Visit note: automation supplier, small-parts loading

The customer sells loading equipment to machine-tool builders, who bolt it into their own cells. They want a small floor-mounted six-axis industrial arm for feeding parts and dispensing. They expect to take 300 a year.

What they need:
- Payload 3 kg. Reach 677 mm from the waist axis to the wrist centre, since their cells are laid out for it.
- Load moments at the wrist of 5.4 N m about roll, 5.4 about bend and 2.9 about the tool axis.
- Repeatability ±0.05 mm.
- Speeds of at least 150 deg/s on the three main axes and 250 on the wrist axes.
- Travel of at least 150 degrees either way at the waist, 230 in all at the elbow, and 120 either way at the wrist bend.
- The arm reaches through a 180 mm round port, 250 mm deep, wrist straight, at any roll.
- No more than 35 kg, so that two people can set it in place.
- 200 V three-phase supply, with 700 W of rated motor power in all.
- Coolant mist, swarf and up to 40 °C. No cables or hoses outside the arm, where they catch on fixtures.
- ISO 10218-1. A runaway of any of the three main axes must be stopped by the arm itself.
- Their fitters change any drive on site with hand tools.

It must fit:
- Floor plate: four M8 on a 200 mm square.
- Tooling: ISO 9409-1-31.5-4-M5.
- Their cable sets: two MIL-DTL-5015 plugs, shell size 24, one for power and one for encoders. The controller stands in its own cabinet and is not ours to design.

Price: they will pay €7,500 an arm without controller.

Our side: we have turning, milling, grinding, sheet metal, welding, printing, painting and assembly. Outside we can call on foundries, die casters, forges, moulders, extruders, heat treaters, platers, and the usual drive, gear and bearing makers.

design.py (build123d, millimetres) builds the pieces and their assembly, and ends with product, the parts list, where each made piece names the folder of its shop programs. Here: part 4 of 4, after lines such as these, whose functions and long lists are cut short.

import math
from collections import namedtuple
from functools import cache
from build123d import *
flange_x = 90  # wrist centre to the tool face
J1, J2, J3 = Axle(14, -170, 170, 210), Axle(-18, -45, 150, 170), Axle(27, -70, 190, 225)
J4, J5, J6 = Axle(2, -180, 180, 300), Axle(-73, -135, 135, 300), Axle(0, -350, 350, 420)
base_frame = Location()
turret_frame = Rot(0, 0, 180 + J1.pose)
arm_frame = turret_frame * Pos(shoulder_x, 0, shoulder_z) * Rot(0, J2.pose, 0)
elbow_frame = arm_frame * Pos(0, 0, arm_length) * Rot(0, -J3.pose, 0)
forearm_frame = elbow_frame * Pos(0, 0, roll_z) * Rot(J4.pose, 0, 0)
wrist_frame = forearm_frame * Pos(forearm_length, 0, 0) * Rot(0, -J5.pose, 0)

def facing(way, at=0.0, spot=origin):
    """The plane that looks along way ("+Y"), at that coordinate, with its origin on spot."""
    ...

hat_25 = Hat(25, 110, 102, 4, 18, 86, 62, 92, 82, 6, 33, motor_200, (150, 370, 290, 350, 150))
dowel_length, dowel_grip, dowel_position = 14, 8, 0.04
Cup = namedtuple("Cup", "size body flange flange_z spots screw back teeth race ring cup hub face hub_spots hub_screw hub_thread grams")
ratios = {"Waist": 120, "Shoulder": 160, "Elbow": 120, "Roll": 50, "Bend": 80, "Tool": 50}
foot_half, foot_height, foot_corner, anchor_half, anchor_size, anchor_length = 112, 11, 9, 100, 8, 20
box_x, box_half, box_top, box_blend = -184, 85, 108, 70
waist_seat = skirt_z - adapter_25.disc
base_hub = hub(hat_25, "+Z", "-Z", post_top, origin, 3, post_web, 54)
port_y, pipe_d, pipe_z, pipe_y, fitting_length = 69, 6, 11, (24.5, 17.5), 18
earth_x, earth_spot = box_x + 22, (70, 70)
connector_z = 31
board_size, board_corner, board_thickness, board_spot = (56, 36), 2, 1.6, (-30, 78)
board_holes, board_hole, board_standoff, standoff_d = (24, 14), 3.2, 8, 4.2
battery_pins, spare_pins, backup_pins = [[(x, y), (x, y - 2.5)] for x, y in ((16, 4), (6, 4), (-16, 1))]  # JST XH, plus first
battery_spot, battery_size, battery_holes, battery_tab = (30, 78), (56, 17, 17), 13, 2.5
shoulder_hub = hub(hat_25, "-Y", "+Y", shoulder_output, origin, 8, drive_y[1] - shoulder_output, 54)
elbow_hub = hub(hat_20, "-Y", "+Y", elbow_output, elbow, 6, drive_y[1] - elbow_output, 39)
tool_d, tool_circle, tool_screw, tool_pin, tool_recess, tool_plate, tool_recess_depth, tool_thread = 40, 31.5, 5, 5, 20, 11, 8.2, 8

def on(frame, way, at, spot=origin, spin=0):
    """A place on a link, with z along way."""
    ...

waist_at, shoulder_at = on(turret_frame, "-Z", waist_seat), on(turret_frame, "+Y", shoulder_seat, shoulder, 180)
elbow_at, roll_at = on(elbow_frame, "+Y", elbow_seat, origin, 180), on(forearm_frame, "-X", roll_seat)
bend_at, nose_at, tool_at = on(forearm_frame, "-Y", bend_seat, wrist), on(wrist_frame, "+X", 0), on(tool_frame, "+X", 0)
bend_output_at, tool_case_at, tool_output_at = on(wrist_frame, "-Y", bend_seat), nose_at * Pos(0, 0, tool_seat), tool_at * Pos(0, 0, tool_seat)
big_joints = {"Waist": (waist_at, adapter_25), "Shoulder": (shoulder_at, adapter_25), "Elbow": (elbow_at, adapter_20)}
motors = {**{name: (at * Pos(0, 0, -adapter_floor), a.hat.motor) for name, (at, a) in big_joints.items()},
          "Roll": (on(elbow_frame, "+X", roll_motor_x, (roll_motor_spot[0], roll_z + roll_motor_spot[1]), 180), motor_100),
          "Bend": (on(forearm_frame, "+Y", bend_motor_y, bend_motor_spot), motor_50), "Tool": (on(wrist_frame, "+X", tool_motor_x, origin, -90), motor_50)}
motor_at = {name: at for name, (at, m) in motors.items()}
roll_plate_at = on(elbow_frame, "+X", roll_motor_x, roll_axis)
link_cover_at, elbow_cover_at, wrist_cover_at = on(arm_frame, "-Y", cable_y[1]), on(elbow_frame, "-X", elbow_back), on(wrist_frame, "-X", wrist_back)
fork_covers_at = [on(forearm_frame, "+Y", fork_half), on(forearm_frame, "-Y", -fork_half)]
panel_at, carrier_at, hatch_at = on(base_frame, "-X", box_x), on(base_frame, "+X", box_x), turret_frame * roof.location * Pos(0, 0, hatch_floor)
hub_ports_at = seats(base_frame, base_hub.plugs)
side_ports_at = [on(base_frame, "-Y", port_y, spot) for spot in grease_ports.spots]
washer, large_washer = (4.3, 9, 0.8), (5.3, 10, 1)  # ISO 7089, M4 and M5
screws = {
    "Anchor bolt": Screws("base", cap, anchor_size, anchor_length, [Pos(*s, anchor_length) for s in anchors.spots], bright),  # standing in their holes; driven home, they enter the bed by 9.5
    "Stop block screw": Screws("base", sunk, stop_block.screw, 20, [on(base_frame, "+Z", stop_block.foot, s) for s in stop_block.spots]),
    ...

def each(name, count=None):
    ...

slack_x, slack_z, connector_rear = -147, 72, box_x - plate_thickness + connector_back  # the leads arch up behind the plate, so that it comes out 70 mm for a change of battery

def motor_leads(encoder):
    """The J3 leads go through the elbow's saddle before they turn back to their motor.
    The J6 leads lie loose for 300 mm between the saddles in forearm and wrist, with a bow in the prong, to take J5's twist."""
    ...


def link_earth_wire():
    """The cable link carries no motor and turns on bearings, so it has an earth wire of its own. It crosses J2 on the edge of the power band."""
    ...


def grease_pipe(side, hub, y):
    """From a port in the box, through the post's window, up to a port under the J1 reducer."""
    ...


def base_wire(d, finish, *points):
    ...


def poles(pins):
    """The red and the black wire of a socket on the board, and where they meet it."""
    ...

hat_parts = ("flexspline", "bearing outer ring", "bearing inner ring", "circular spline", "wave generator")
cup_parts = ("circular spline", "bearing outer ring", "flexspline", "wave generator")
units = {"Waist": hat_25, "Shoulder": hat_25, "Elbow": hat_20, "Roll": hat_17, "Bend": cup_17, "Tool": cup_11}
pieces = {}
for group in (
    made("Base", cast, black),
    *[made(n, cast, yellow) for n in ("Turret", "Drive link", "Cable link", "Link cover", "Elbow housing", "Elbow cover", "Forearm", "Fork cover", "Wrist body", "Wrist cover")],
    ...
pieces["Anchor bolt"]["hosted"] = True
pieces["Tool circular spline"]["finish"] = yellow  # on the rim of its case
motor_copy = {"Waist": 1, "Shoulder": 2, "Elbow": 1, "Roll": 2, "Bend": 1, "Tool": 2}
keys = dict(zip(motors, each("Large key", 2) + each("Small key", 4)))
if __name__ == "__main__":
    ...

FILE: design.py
    def motor(name, parts=("stator", "rotor", "brake", "encoder")):
        return [f"Motor {motors[name][1].watts} W {p}-{motor_copy[name]}" for p in parts]

    def reducer(name, *parts):
        return [f"{name} {p}-1" for p in parts or (cup_parts if isinstance(units[name], Cup) else hat_parts)]

    still, hat_side, spline_side, cup_case = ("stator", "brake", "encoder"), hat_parts[:2], hat_parts[2:4], cup_parts[:2]
    dowels, clips, fittings = each("Dowel", 6), each("Cable clip", 3), each("Grease fitting", 4)
    wedges, shoulder_pads, elbow_pads = [each(n, 2) for n in ("Stop pad", "Shoulder stop pad", "Small stop pad")]
    sockets, plugs = [[f"Wrist {kind} {half}-1" for kind in ("power", "encoder")] for half in ("socket", "plug")]
    saddles, hub_rings = [clips[2], "Square cable clip-1", "Small cable clip-2"], ["Tool hub O-ring-1", "Tool pilot O-ring-1"]
    bodies = {
        "base": ["Base-1"],
        "turret": ["Turret-1", "Hatch-1", "Grommet-1", "Tie bar-1", "Stop dog-1", *wedges, *shoulder_pads, *each("Large adapter", 2), *each("Seal holder", 2), *each("Seal holder O-ring", 2),
                   *each("Large shaft seal", 2), *each("Large adapter O-ring", 2), *motor("Waist", still), *motor("Shoulder", still),
                   *reducer("Waist", *hat_side), *reducer("Shoulder", *hat_side), "Link journal-1", "Link bearing inner ring-1", "Link journal circlip-1", "Shoulder spool-1", "Spool tie-1"],
        "lower arm": ["Drive link-1", "Guard ring-1", "Elbow stop-1", *reducer("Shoulder", *spline_side), *reducer("Elbow", *spline_side), "Large output O-ring-2", "Elbow output O-ring-1", *dowels[2:],
                      "Cable link-1", "Link cover-1", "Tie bar-2", "Earth terminal-2", "Earth lock washer-2", *clips[:2], *each("Link bearing outer ring", 2), *each("Link bore circlip", 2)],
        "elbow": ["Elbow housing-1", "Elbow cover-1", *saddles, *sockets, *plugs, *elbow_pads, "Elbow adapter-1", "Small shaft seal-1", "Elbow adapter O-ring-1", *motor("Elbow", still), *reducer("Elbow", *hat_side), "Link journal-2",
                  "Link bearing inner ring-2", "Link journal circlip-2", "Elbow spool-1", "Spool tie-2", *motor("Roll", still), "Roll motor plate-1", *each("Large washer", 4), "Roll belt-1", *reducer("Roll", *spline_side)],
        "forearm": ["Forearm-1", *each("Fork cover", 2), "Cable liner-1", "Small cable clip-1", *reducer("Roll", *hat_side), *motor("Bend", still), "Bend motor plate-1", *each("Washer", 4), "Bend belt-1",
                    *reducer("Bend", *cup_case), "Wrist bearing outer ring-1", "Wrist bore circlip-1"],
        "wrist": ["Wrist body-1", "Wrist cover-1", "Bend flexspline-1", "Wrist journal-1", "Wrist bearing inner ring-1", "Wrist journal circlip-1", "Nose housing-1", "Nose cap-1", "Tool seal-1",
                  "Nose O-ring-1", "Nose cap O-ring-1", "Flat cable clip-1", "Small shaft seal-2", *motor("Tool", still), *reducer("Tool", *cup_case)],
        "flange": ["Tool flange-1", "Tool flexspline-1", *hub_rings],
        **{f"{n.lower()} rotor": motor(n, ["rotor"]) + reducer(n, "wave generator") for n in ("Waist", "Shoulder", "Elbow", "Tool")},
        "roll rotor": [*motor("Roll", ["rotor"]), "Small pulley-1"], "roll input": ["Roll wave generator-1", "Large pulley-1"],
        "bend rotor": [*motor("Bend", ["rotor"]), "Small pulley-2"], "bend input": ["Bend wave generator-1", "Small pulley-3"],
    }
    for name, s in screws.items():
        bodies[s.body] += each(name)
    for name, key in keys.items():
        bodies[f"{name.lower()} rotor"].append(key)

    def way(place, *direction):
        return [round(v, 5) for v in (place * Pos(*(direction or (0, 0, 1)))).position - place.position]

    def hinge(name, fixed, moves, place, axis, limits=None):
        return {"name": name, "type": "hinge", "on": fixed, "moves": moves, "at": place.position, "axis": way(place, *axis),
                **({"range": [limits.low - limits.pose, limits.high - limits.pose]} if limits else {})}

    def put(copies, place, travel, out=1):
        return {"put": [copies] if isinstance(copies, str) else copies, "from": way(place, 0, 0, out), "travel": travel}

    def screw_in(name, first=0, last=None):
        s = screws[name]
        return put(each(name)[first:last], s.places[first], s.length + 12)

    def first(copy):
        return {"put": [copy]}

    def group(name, *steps):
        return {"group": name, "steps": list(steps)}

    def put_key(name):
        return {"put": [keys[name]], "path": [way(motor_at[name], 5, 0, 0), way(motor_at[name], 0, 0, 25)]}

    def big_drive(name, adapter, seal, o_rings):
        """Motor, adapter and reducer, built on the bench; the key goes in once the shaft is through the seal, and the motor is tightened last, while it is turned in the gear."""
        at = big_joints[name][0]
        return group(f"{name} drive", first(adapter), put(seal, at, 15, -1), put(motor(name), at, 45, -1), put_key(name), put(o_rings[0], at, 25),
                     put(reducer(name), at, 40), screw_in(f"{name} shaft screw"), screw_in(f"{name} motor screw"), put(o_rings[1], at, 10))

    def holder(name, k):
        at = big_joints[name][0]
        return group(f"{name} seal", first(f"Seal holder-{k}"), put(f"Large shaft seal-{k}", at, 15, -1), put(f"Seal holder O-ring-{k}", at, 10))

    def support(name, k, at):
        """The bearing is pressed on to its journal on the bench, with the journal's collar on the anvil."""
        return group(f"{name} support {k}", first(f"{name} journal-{k}"), put([f"{name} bearing {r} ring-{k}" for r in ("inner", "outer")], at, 20), put(f"{name} journal circlip-{k}", at, 12))

    near, far = on(arm_frame, "+Y", 0), on(arm_frame, "-Y", 0)
    belt_side, cable_side = fork_covers_at
    order = [
        group("panel", first("Board carrier-1"), put(each("Board standoff", 4), carrier_at, 12, -1), put("Battery board-1", carrier_at, 10), screw_in("Board screw"),
              put("Battery-1", carrier_at, 10), screw_in("Battery screw"), put("Connector plate-1", panel_at, 10), put(["Power connector-1", "Encoder connector-1"], panel_at, 25), screw_in("Connector screw")),
        holder("Waist", 1), holder("Shoulder", 2), support("Link", 1, far), support("Link", 2, far), support("Wrist", 1, cable_side),
        big_drive("Waist", "Large adapter-1", "@Waist seal", ("Large adapter O-ring-1", "Large output O-ring-1")),
        big_drive("Shoulder", "Large adapter-2", "@Shoulder seal", ("Large adapter O-ring-2", "Large output O-ring-2")),
        big_drive("Elbow", "Elbow adapter-1", "Small shaft seal-1", ("Elbow adapter O-ring-1", "Elbow output O-ring-1")),
        group("turret", first("Turret-1"), {"put": ["Tie bar-1"], "path": [way(turret_frame, 45, -35, 0), way(turret_frame, 0, 0, 160)]}, screw_in("Turret bar screw"),
              put("Grommet-1", waist_at, 20), put("@Waist drive", waist_at, 115), screw_in("Waist reducer screw"), put("Stop dog-1", waist_at, 15), screw_in("Waist stop screw"), put(wedges, waist_at, 15),
              put("@Shoulder drive", shoulder_at, 115), screw_in("Shoulder reducer screw"), put(shoulder_pads, near, 25)),
        group("elbow", first("Elbow housing-1"), put("@Elbow drive", elbow_at, 120), screw_in("Elbow reducer screw"), screw_in("Vent screw"), put(elbow_pads, near, 15)),
        group("drive link", first("Drive link-1"), put(dowels[2:], far, 30), put("Guard ring-1", far, 10), screw_in("Guard ring screw"), put("Elbow stop-1", far, 10), screw_in("Elbow stop screw")),
        group("cable link", first("Cable link-1"), put("Tie bar-2", far, 25), screw_in("Link bar screw"), put(clips[:2], far, 35),
              screw_in("Lower clip screw"), screw_in("Clip screw"), put("Earth terminal-2", far, 25), put("Earth lock washer-2", far, 25), screw_in("Link earth screw"),
              *[put(f"@Link support {k}", far, 45) for k in (1, 2)], put(each("Link bore circlip", 2), far, 35)),
        *[group(f"{n} coil", first(f"{n} spool-1"), {"put": [tie], "in_place": "tied"}) for n, tie in zip(("Shoulder", "Elbow"), each("Spool tie", 2))],
        group("nose", first("Nose housing-1"), put("Small shaft seal-2", nose_at, 15, -1), put("Nose O-ring-1", nose_at, 10)),
        group("wrist", first("Wrist body-1"), {"put": ["Flat cable clip-1"], "path": [way(wrist_frame, 0, 12, 0), way(wrist_frame, -40, 0, 0)]}, screw_in("Wrist clip screw")),
        group("nose cap", first("Nose cap-1"), put("Tool seal-1", nose_at, 20, -1)),
        group("bend motor", first("Bend motor plate-1"), put(motor("Bend"), belt_side, 30, -1), screw_in("Bend motor screw"), put_key("Bend"), put("Small pulley-2", belt_side, 15), screw_in("Bend motor set screw")),
        group("roll motor", first("Roll motor plate-1"), put(motor("Roll"), roll_plate_at, 30, -1), screw_in("Roll motor screw"), put_key("Roll"), put("Small pulley-1", roll_plate_at, 15),
              screw_in("Roll motor set screw"), put("Roll belt-1", roll_plate_at, 15)),
        group("forearm", first("Forearm-1"), put("Small cable clip-1", cable_side, 45), screw_in("Forearm clip screw"),
              put("Cable liner-1", roll_at, 15), put(reducer("Roll"), roll_at, 70), screw_in("Roll output screw"), put("Large pulley-1", roll_at, 25), screw_in("Roll input set screw"),
              put("@wrist", on(forearm_frame, "+X", 0), 110), put(reducer("Bend"), belt_side, 45), screw_in("Bend reducer screw"), screw_in("Bend output screw"),
              put("@Wrist support 1", cable_side, 25), screw_in("Wrist journal screw"), put("Wrist bore circlip-1", cable_side, 12),
              put("@nose", nose_at, 15), screw_in("Nose screw"), put(motor("Tool"), wrist_cover_at, 130), screw_in("Tool motor screw"), put_key("Tool"),
              put(reducer("Tool"), nose_at, 30), screw_in("Nose collar screw"), screw_in("Tool shaft screw"), put(["Nose cap O-ring-1", *hub_rings], nose_at, 15),
              put("@nose cap", nose_at, 15), screw_in("Nose cap screw"), put("Tool flange-1", nose_at, 20), screw_in("Tool flange screw"), screw_in("Tool grease plug"),
              put("Small pulley-3", belt_side, 15), screw_in("Bend input set screw"), put("@bend motor", belt_side, 115),
              {"put": ["Bend belt-1"], "in_place": "wound"},  # endless: hooked behind one flange, then slid on to the slack motor's pulley
              put(each("Washer", 4), belt_side, 25), screw_in("Bend plate screw")),
        first("Base-1"), put(dowels[:2], base_frame, 50), put(each("Anchor bolt"), base_frame, 130), put("Stop block-1", base_frame, 15), screw_in("Stop block screw"),
        {"put": fittings[2:], "path": [(0, -20, 0), (-80, 0, 0)]}, put("Sleeve clip-1", panel_at, 90), screw_in("Base clip screw"),
        {"put": ["Loop sleeve-1"], "in_place": "wound"}, put("Earth terminal-1", panel_at, 30), put("Earth lock washer-1", panel_at, 30), screw_in("Earth screw"),
        put("@turret", base_frame, 60), screw_in("Waist output screw"), put(fittings[:2], waist_at, 80), screw_in("Waist grease plug"),
        put("@drive link", near, 45), screw_in("Shoulder output screw"), screw_in("Shoulder grease plug"),
        put("@elbow", far, 40), screw_in("Elbow output screw"), screw_in("Elbow grease plug"),
        put("@cable link", far, 35), screw_in("Shoulder journal screw"), screw_in("Elbow journal screw"),
        put("@Shoulder coil", far, 45), screw_in("Shoulder spool screw"), put("@Elbow coil", far, 55), screw_in("Elbow spool screw"),
        put("@forearm", roll_plate_at, 70), screw_in("Roll spline screw"),
        put("@roll motor", elbow_cover_at, 125), put(each("Large washer", 4), elbow_cover_at, 100), screw_in("Roll jack screw"), screw_in("Roll plate screw"),
        *[{"put": [c], "path": [way(elbow_frame, 0, 6, 0), way(elbow_frame, -85, 0, 0)]} for c in saddles[:2]], screw_in("Elbow clip screw", 0, 2),
        *[{"put": [c], "path": [way(elbow_frame, -back, 0, 0), way(elbow_frame, 0, 5, 0), way(elbow_frame, -45, 0, 0)]} for halves, back in ((sockets, 14), (plugs, 6.5)) for c in halves[::-1]],
        put(saddles[2], elbow_cover_at, 20), screw_in("Elbow clip screw", 2),
        put("@panel", panel_at, 30), screw_in("Connector plate screw"), *[put([f"Connector cap-{k}", f"Chain lug-{k}"], panel_at, 15) for k in (1, 2)],
        put("Hatch-1", hatch_at, 10), screw_in("Hatch screw"), screw_in("Hatch jack screw"), put("Link cover-1", far, 15), screw_in("Link cover screw"), put("Elbow cover-1", elbow_cover_at, 20), screw_in("Elbow cover screw"),
        put("Fork cover-1", belt_side, 15), screw_in("Fork cover screw", 0, 5), put("Fork cover-2", cable_side, 15), screw_in("Fork cover screw", 5),
        put("Wrist cover-1", wrist_cover_at, 15), screw_in("Wrist cover screw"),
    ]

    joins = [
        *[[c, seat, "glue"] for pads, seat in ((wedges, "Stop dog-1"), (shoulder_pads, "Turret-1"), (elbow_pads, "Elbow housing-1")) for c in pads],
        *[[c, "Square cable clip-1", "tie"] for c in sockets], ["Spool tie-1", "Shoulder spool-1", "tie"], ["Spool tie-2", "Elbow spool-1", "tie"],
        *[[key, *motor(n, ["rotor"]), "press"] for n, key in keys.items()], *[[c, "Board carrier-1", "press"] for c in each("Board standoff", 4)],
        ["Grommet-1", "Turret-1", "snap"], ["Loop sleeve-1", "Sleeve clip-1", "clamp"], *[[f"Large shaft seal-{k}", f"Seal holder-{k}", "press"] for k in (1, 2)],
        ["Small shaft seal-1", "Elbow adapter-1", "press"], ["Small shaft seal-2", "Nose housing-1", "press"], ["Tool seal-1", "Nose cap-1", "press"],
        *[[c, casting, "press"] for pins, casting in ((dowels[:2], "Base-1"), (dowels[2:], "Drive link-1")) for c in pins],
        *[join for name, k, housing in (("Link", 1, "Cable link-1"), ("Link", 2, "Cable link-1"), ("Wrist", 1, "Forearm-1")) for join in (
            [f"{name} bearing inner ring-{k}", f"{name} journal-{k}", "press"],
            [f"{name} journal circlip-{k}", f"{name} journal-{k}", "snap"], [f"{name} bore circlip-{k}", housing, "snap"])],
    ]

    def geared(follows, drive, name, ratio, output):
        return {"follows": follows, "drive": drive, "ratio": ratio, "between": reducer(name, "wave generator", output), "unit": True}

    def drive(joint, name, axle, rated, peak):
        return {"joint": joint, "by": motor(name, ("stator", "rotor")), "rated": rated, "peak": peak, "speed": axle.speed, "brake": True}

    def hub_tolerances(*hubs):
        """A hub's pilot and dowel holes are bored and reamed in one set-up."""
        fits = [(f, spot) for h in hubs for f, spots in ((h.pilot, [h.pilot.spot]), (h.dowels, h.dowels.spots)) for spot in spots]
        return {"features": [{"at": facing(f.way, f.at, spot).offset(-f.depth / 2).origin, "d": f.d, "size": "H7", "position": dowel_position} for f, spot in fits]}

    up, along, across = (0, 0, 1), (1, 0, 0), (0, 1, 0)
    wire_x, board_top = -160, box_x + board_standoff + board_thickness
    product = {
        "name": "Six-axis industrial robot arm, 3 kg", "yearly": 300, "pieces": pieces, "bodies": bodies, "joins": joins,

        "joints": [
            hinge("J1", "base", "turret", turret_frame * Pos(0, 0, waist_seat - hat_25.outer / 2), up, J1), hinge("J2", "turret", "lower arm", arm_frame, across, J2),
            hinge("J3", "lower arm", "elbow", elbow_frame, (0, -1, 0), J3), hinge("J4", "elbow", "forearm", roll_at, (0, 0, -1), J4),
            hinge("J5", "forearm", "wrist", wrist_frame, (0, -1, 0), J5), hinge("J6", "wrist", "flange", tool_output_at, up, J6),
            *[hinge(f"{n.lower()} rotor", body, f"{n.lower()} rotor", motor_at[n], up)
              for n, body in (("Waist", "turret"), ("Shoulder", "turret"), ("Elbow", "elbow"), ("Roll", "elbow"), ("Bend", "forearm"), ("Tool", "wrist"))],
            hinge("roll input", "elbow", "roll input", roll_at, (0, 0, -1)), hinge("bend input", "forearm", "bend input", bend_at, (0, 0, -1)),
        ],
        # With the flexspline held, the circular spline turns with the motor, once in ratio + 1 turns; otherwise the flexspline turns against it.
        "couples": [
            *[geared(f"{n.lower()} rotor", joint, n, ratios[n] + 1, output) for n, joint, output in (("Waist", "J1", "flexspline"), ("Shoulder", "J2", "circular spline"), ("Elbow", "J3", "flexspline"))],
            geared("roll input", "J4", "Roll", -ratios["Roll"], "flexspline"), geared("bend input", "J5", "Bend", ratios["Bend"], "flexspline"),
            geared("tool rotor", "J6", "Tool", -ratios["Tool"], "flexspline"),
            {"follows": "roll rotor", "drive": "roll input", "between": ["Small pulley-1", "Large pulley-1"], "belt": "Roll belt-1"},
            {"follows": "bend rotor", "drive": "bend input", "between": ["Small pulley-2", "Small pulley-3"], "belt": "Bend belt-1"},
        ],
        # Rated: the motor's torque x ratio x 0.7; peak: three times that; each cut to the reducer's own limit where that is less.
        # J4's sealed hollow unit takes 0.3 N m to turn at all: (0.32 x 40 / 24 - 0.3) x 50 x 0.75 = 8.7 N m. J5's belt and sealed unit pass 0.16 x 80 x 0.61 = 7.8 N m.
        # The rated torques hold up to 3000 rpm of the motors; full speed, 3500 to 4600 rpm, lasts for one move. The ranges are the controller's; J1 to J3 meet their pads just beyond them.
        "drives": [drive("J1", "Waist", J1, 54, 160), drive("J2", "Shoulder", J2, 67, 176), drive("J3", "Elbow", J3, 27, 60),
                   drive("J4", "Roll", J4, 8.7, 34), drive("J5", "Bend", J5, 7.8, 23), drive("J6", "Tool", J6, 3.5, 8.3)],
        "tools": [{"on": "Tool flange-1", "at": (tool_at * Pos(0, 0, flange_x)).position, "payload_kg": 3}],
        # The controller stands in its own cabinet with the six drivers; its two-channel stop circuit cuts their supply and lets the brakes close.
        # A lead is a bundle of loose, fine-stranded ETFE cores in a braided sleeve, so that it twists where a jacketed cable would not.
        # In the clock springs of J2 and J3 the leads are laced four to a band and greased; they bend there to 16 mm at the least, and don't twist.
        # Motor rails: 200 V three-phase from each fused driver, by 18 contacts of the power connector and one orange lead a motor (six cores of 0.3 mm2, 1.2 across, with earth and brake);
        #   J1, J2 1.5 A, peak 5.5 A; J3, J4 0.9 A, peak 3.2 A; J5, J6 0.6 A, peak 2 A.
        # Brake rail: 24 V DC, 6 x 0.3 A, by the same leads and five contacts: a common return, and one each for J1, J2, J3 and the wrist, which the controller fuses and releases singly.
        # Encoder rail: 5 V DC, 6 x 0.1 A, and a serial pair to each driver, by 15 contacts of the encoder connector and one grey shielded lead a motor.
        # Backup rail: 3.6 V, 0.3 mA, from the battery through the board (a diode against charging, 100 ohms against a short) to the encoder connector, where it joins the six grey leads.
        # Earth: from one contact of the power connector to its own screws in the base and the cable link, and in each orange lead to its motor's case.
        # The harness is made up and tested on the bench, with crimped splices for the shared contacts, and is drawn in from the base, plugs first.
        # The wrist has a harness of its own, drawn in from the elbow. A new J4 belt goes over its two plugs there, while the encoders' capacitors keep their counts.
        # Each lead ends in a keyed plug, 14.2 across its corners, which passes the J4 liner beside the other leads' loose cores; the plugs are left out
        # The two white tubes carry J1's grease.
        "cables": [
            *motor_leads(False), *motor_leads(True), link_earth_wire(), *map(grease_pipe, side_ports_at, hub_ports_at, pipe_y),
            base_wire(3, "green rubber", (connector_rear, -31, 22), (-159, -31, 22), (-159, -5, 14), (-159, 60, 14), (-173, earth_spot[0], 52), (earth_x - washer[2], earth_spot[0], earth_spot[1] - 4.2)),
            *[base_wire(1.5, colour, (box_x + 12, battery_spot[0] - battery_size[0] / 2, z), (box_x + 12, -3.5, z), (box_x + 32, -3.5, z), (box_x + 32, y, z), (board_top, y, z))
              for colour, y, z in poles(battery_pins)],
            *[base_wire(1.5, colour, (board_top, y, z), (wire_x, y, z), (wire_x, 30, connector_z + z - board_spot[1]), (connector_rear, 30, connector_z + z - board_spot[1]))
              for colour, y, z in poles(backup_pins)],
        ],
        "order": order,
        "tolerances": {"Base": hub_tolerances(base_hub), "Drive link": hub_tolerances(shoulder_hub, elbow_hub)},
        "show": [
            {"move": {"J1": -75, "J2": 25, "J3": -20, "J5": 10}, "seconds": 1.2}, {"move": {"J2": 62, "J3": -22, "J5": 25, "J6": 90}, "seconds": 1},
            {"move": {"J2": 20, "J3": 0, "J5": 60}, "seconds": 0.8}, {"move": {"J1": 100, "J4": 110, "J5": 130, "J6": -180}, "seconds": 1.5},
            {"move": {"J2": 55, "J3": -15, "J4": -90, "J6": 200}, "seconds": 1.2}, {"move": {"J1": 0, "J2": 0, "J3": 0, "J4": 0, "J5": 0, "J6": 0}, "seconds": 1.3},
        ],
        "stands": False, "mounted": ["Base-1"], "part_of": "robot cell",
        "spec": {"grams": 30000, "volts": 200, "watts": 700, "mates": [["Tool flange-1", f"PCD {tool_circle}"], ["Base-1", f"holes {2 * anchor_half}"]],
                 # The payload, lifted at 1 g, and the moments that the wrist is rated for.
                 "loads": [{"on": "Tool flange-1", "newtons": 60, "way": (0, 0, -1), "at": (tool_at * Pos(0, 0, flange_x)).position},
                           *[{"joint": joint, "newton_metres": moment} for joint, moment in (("J4", 5.4), ("J5", 5.4), ("J6", 2.9))]]},
    }
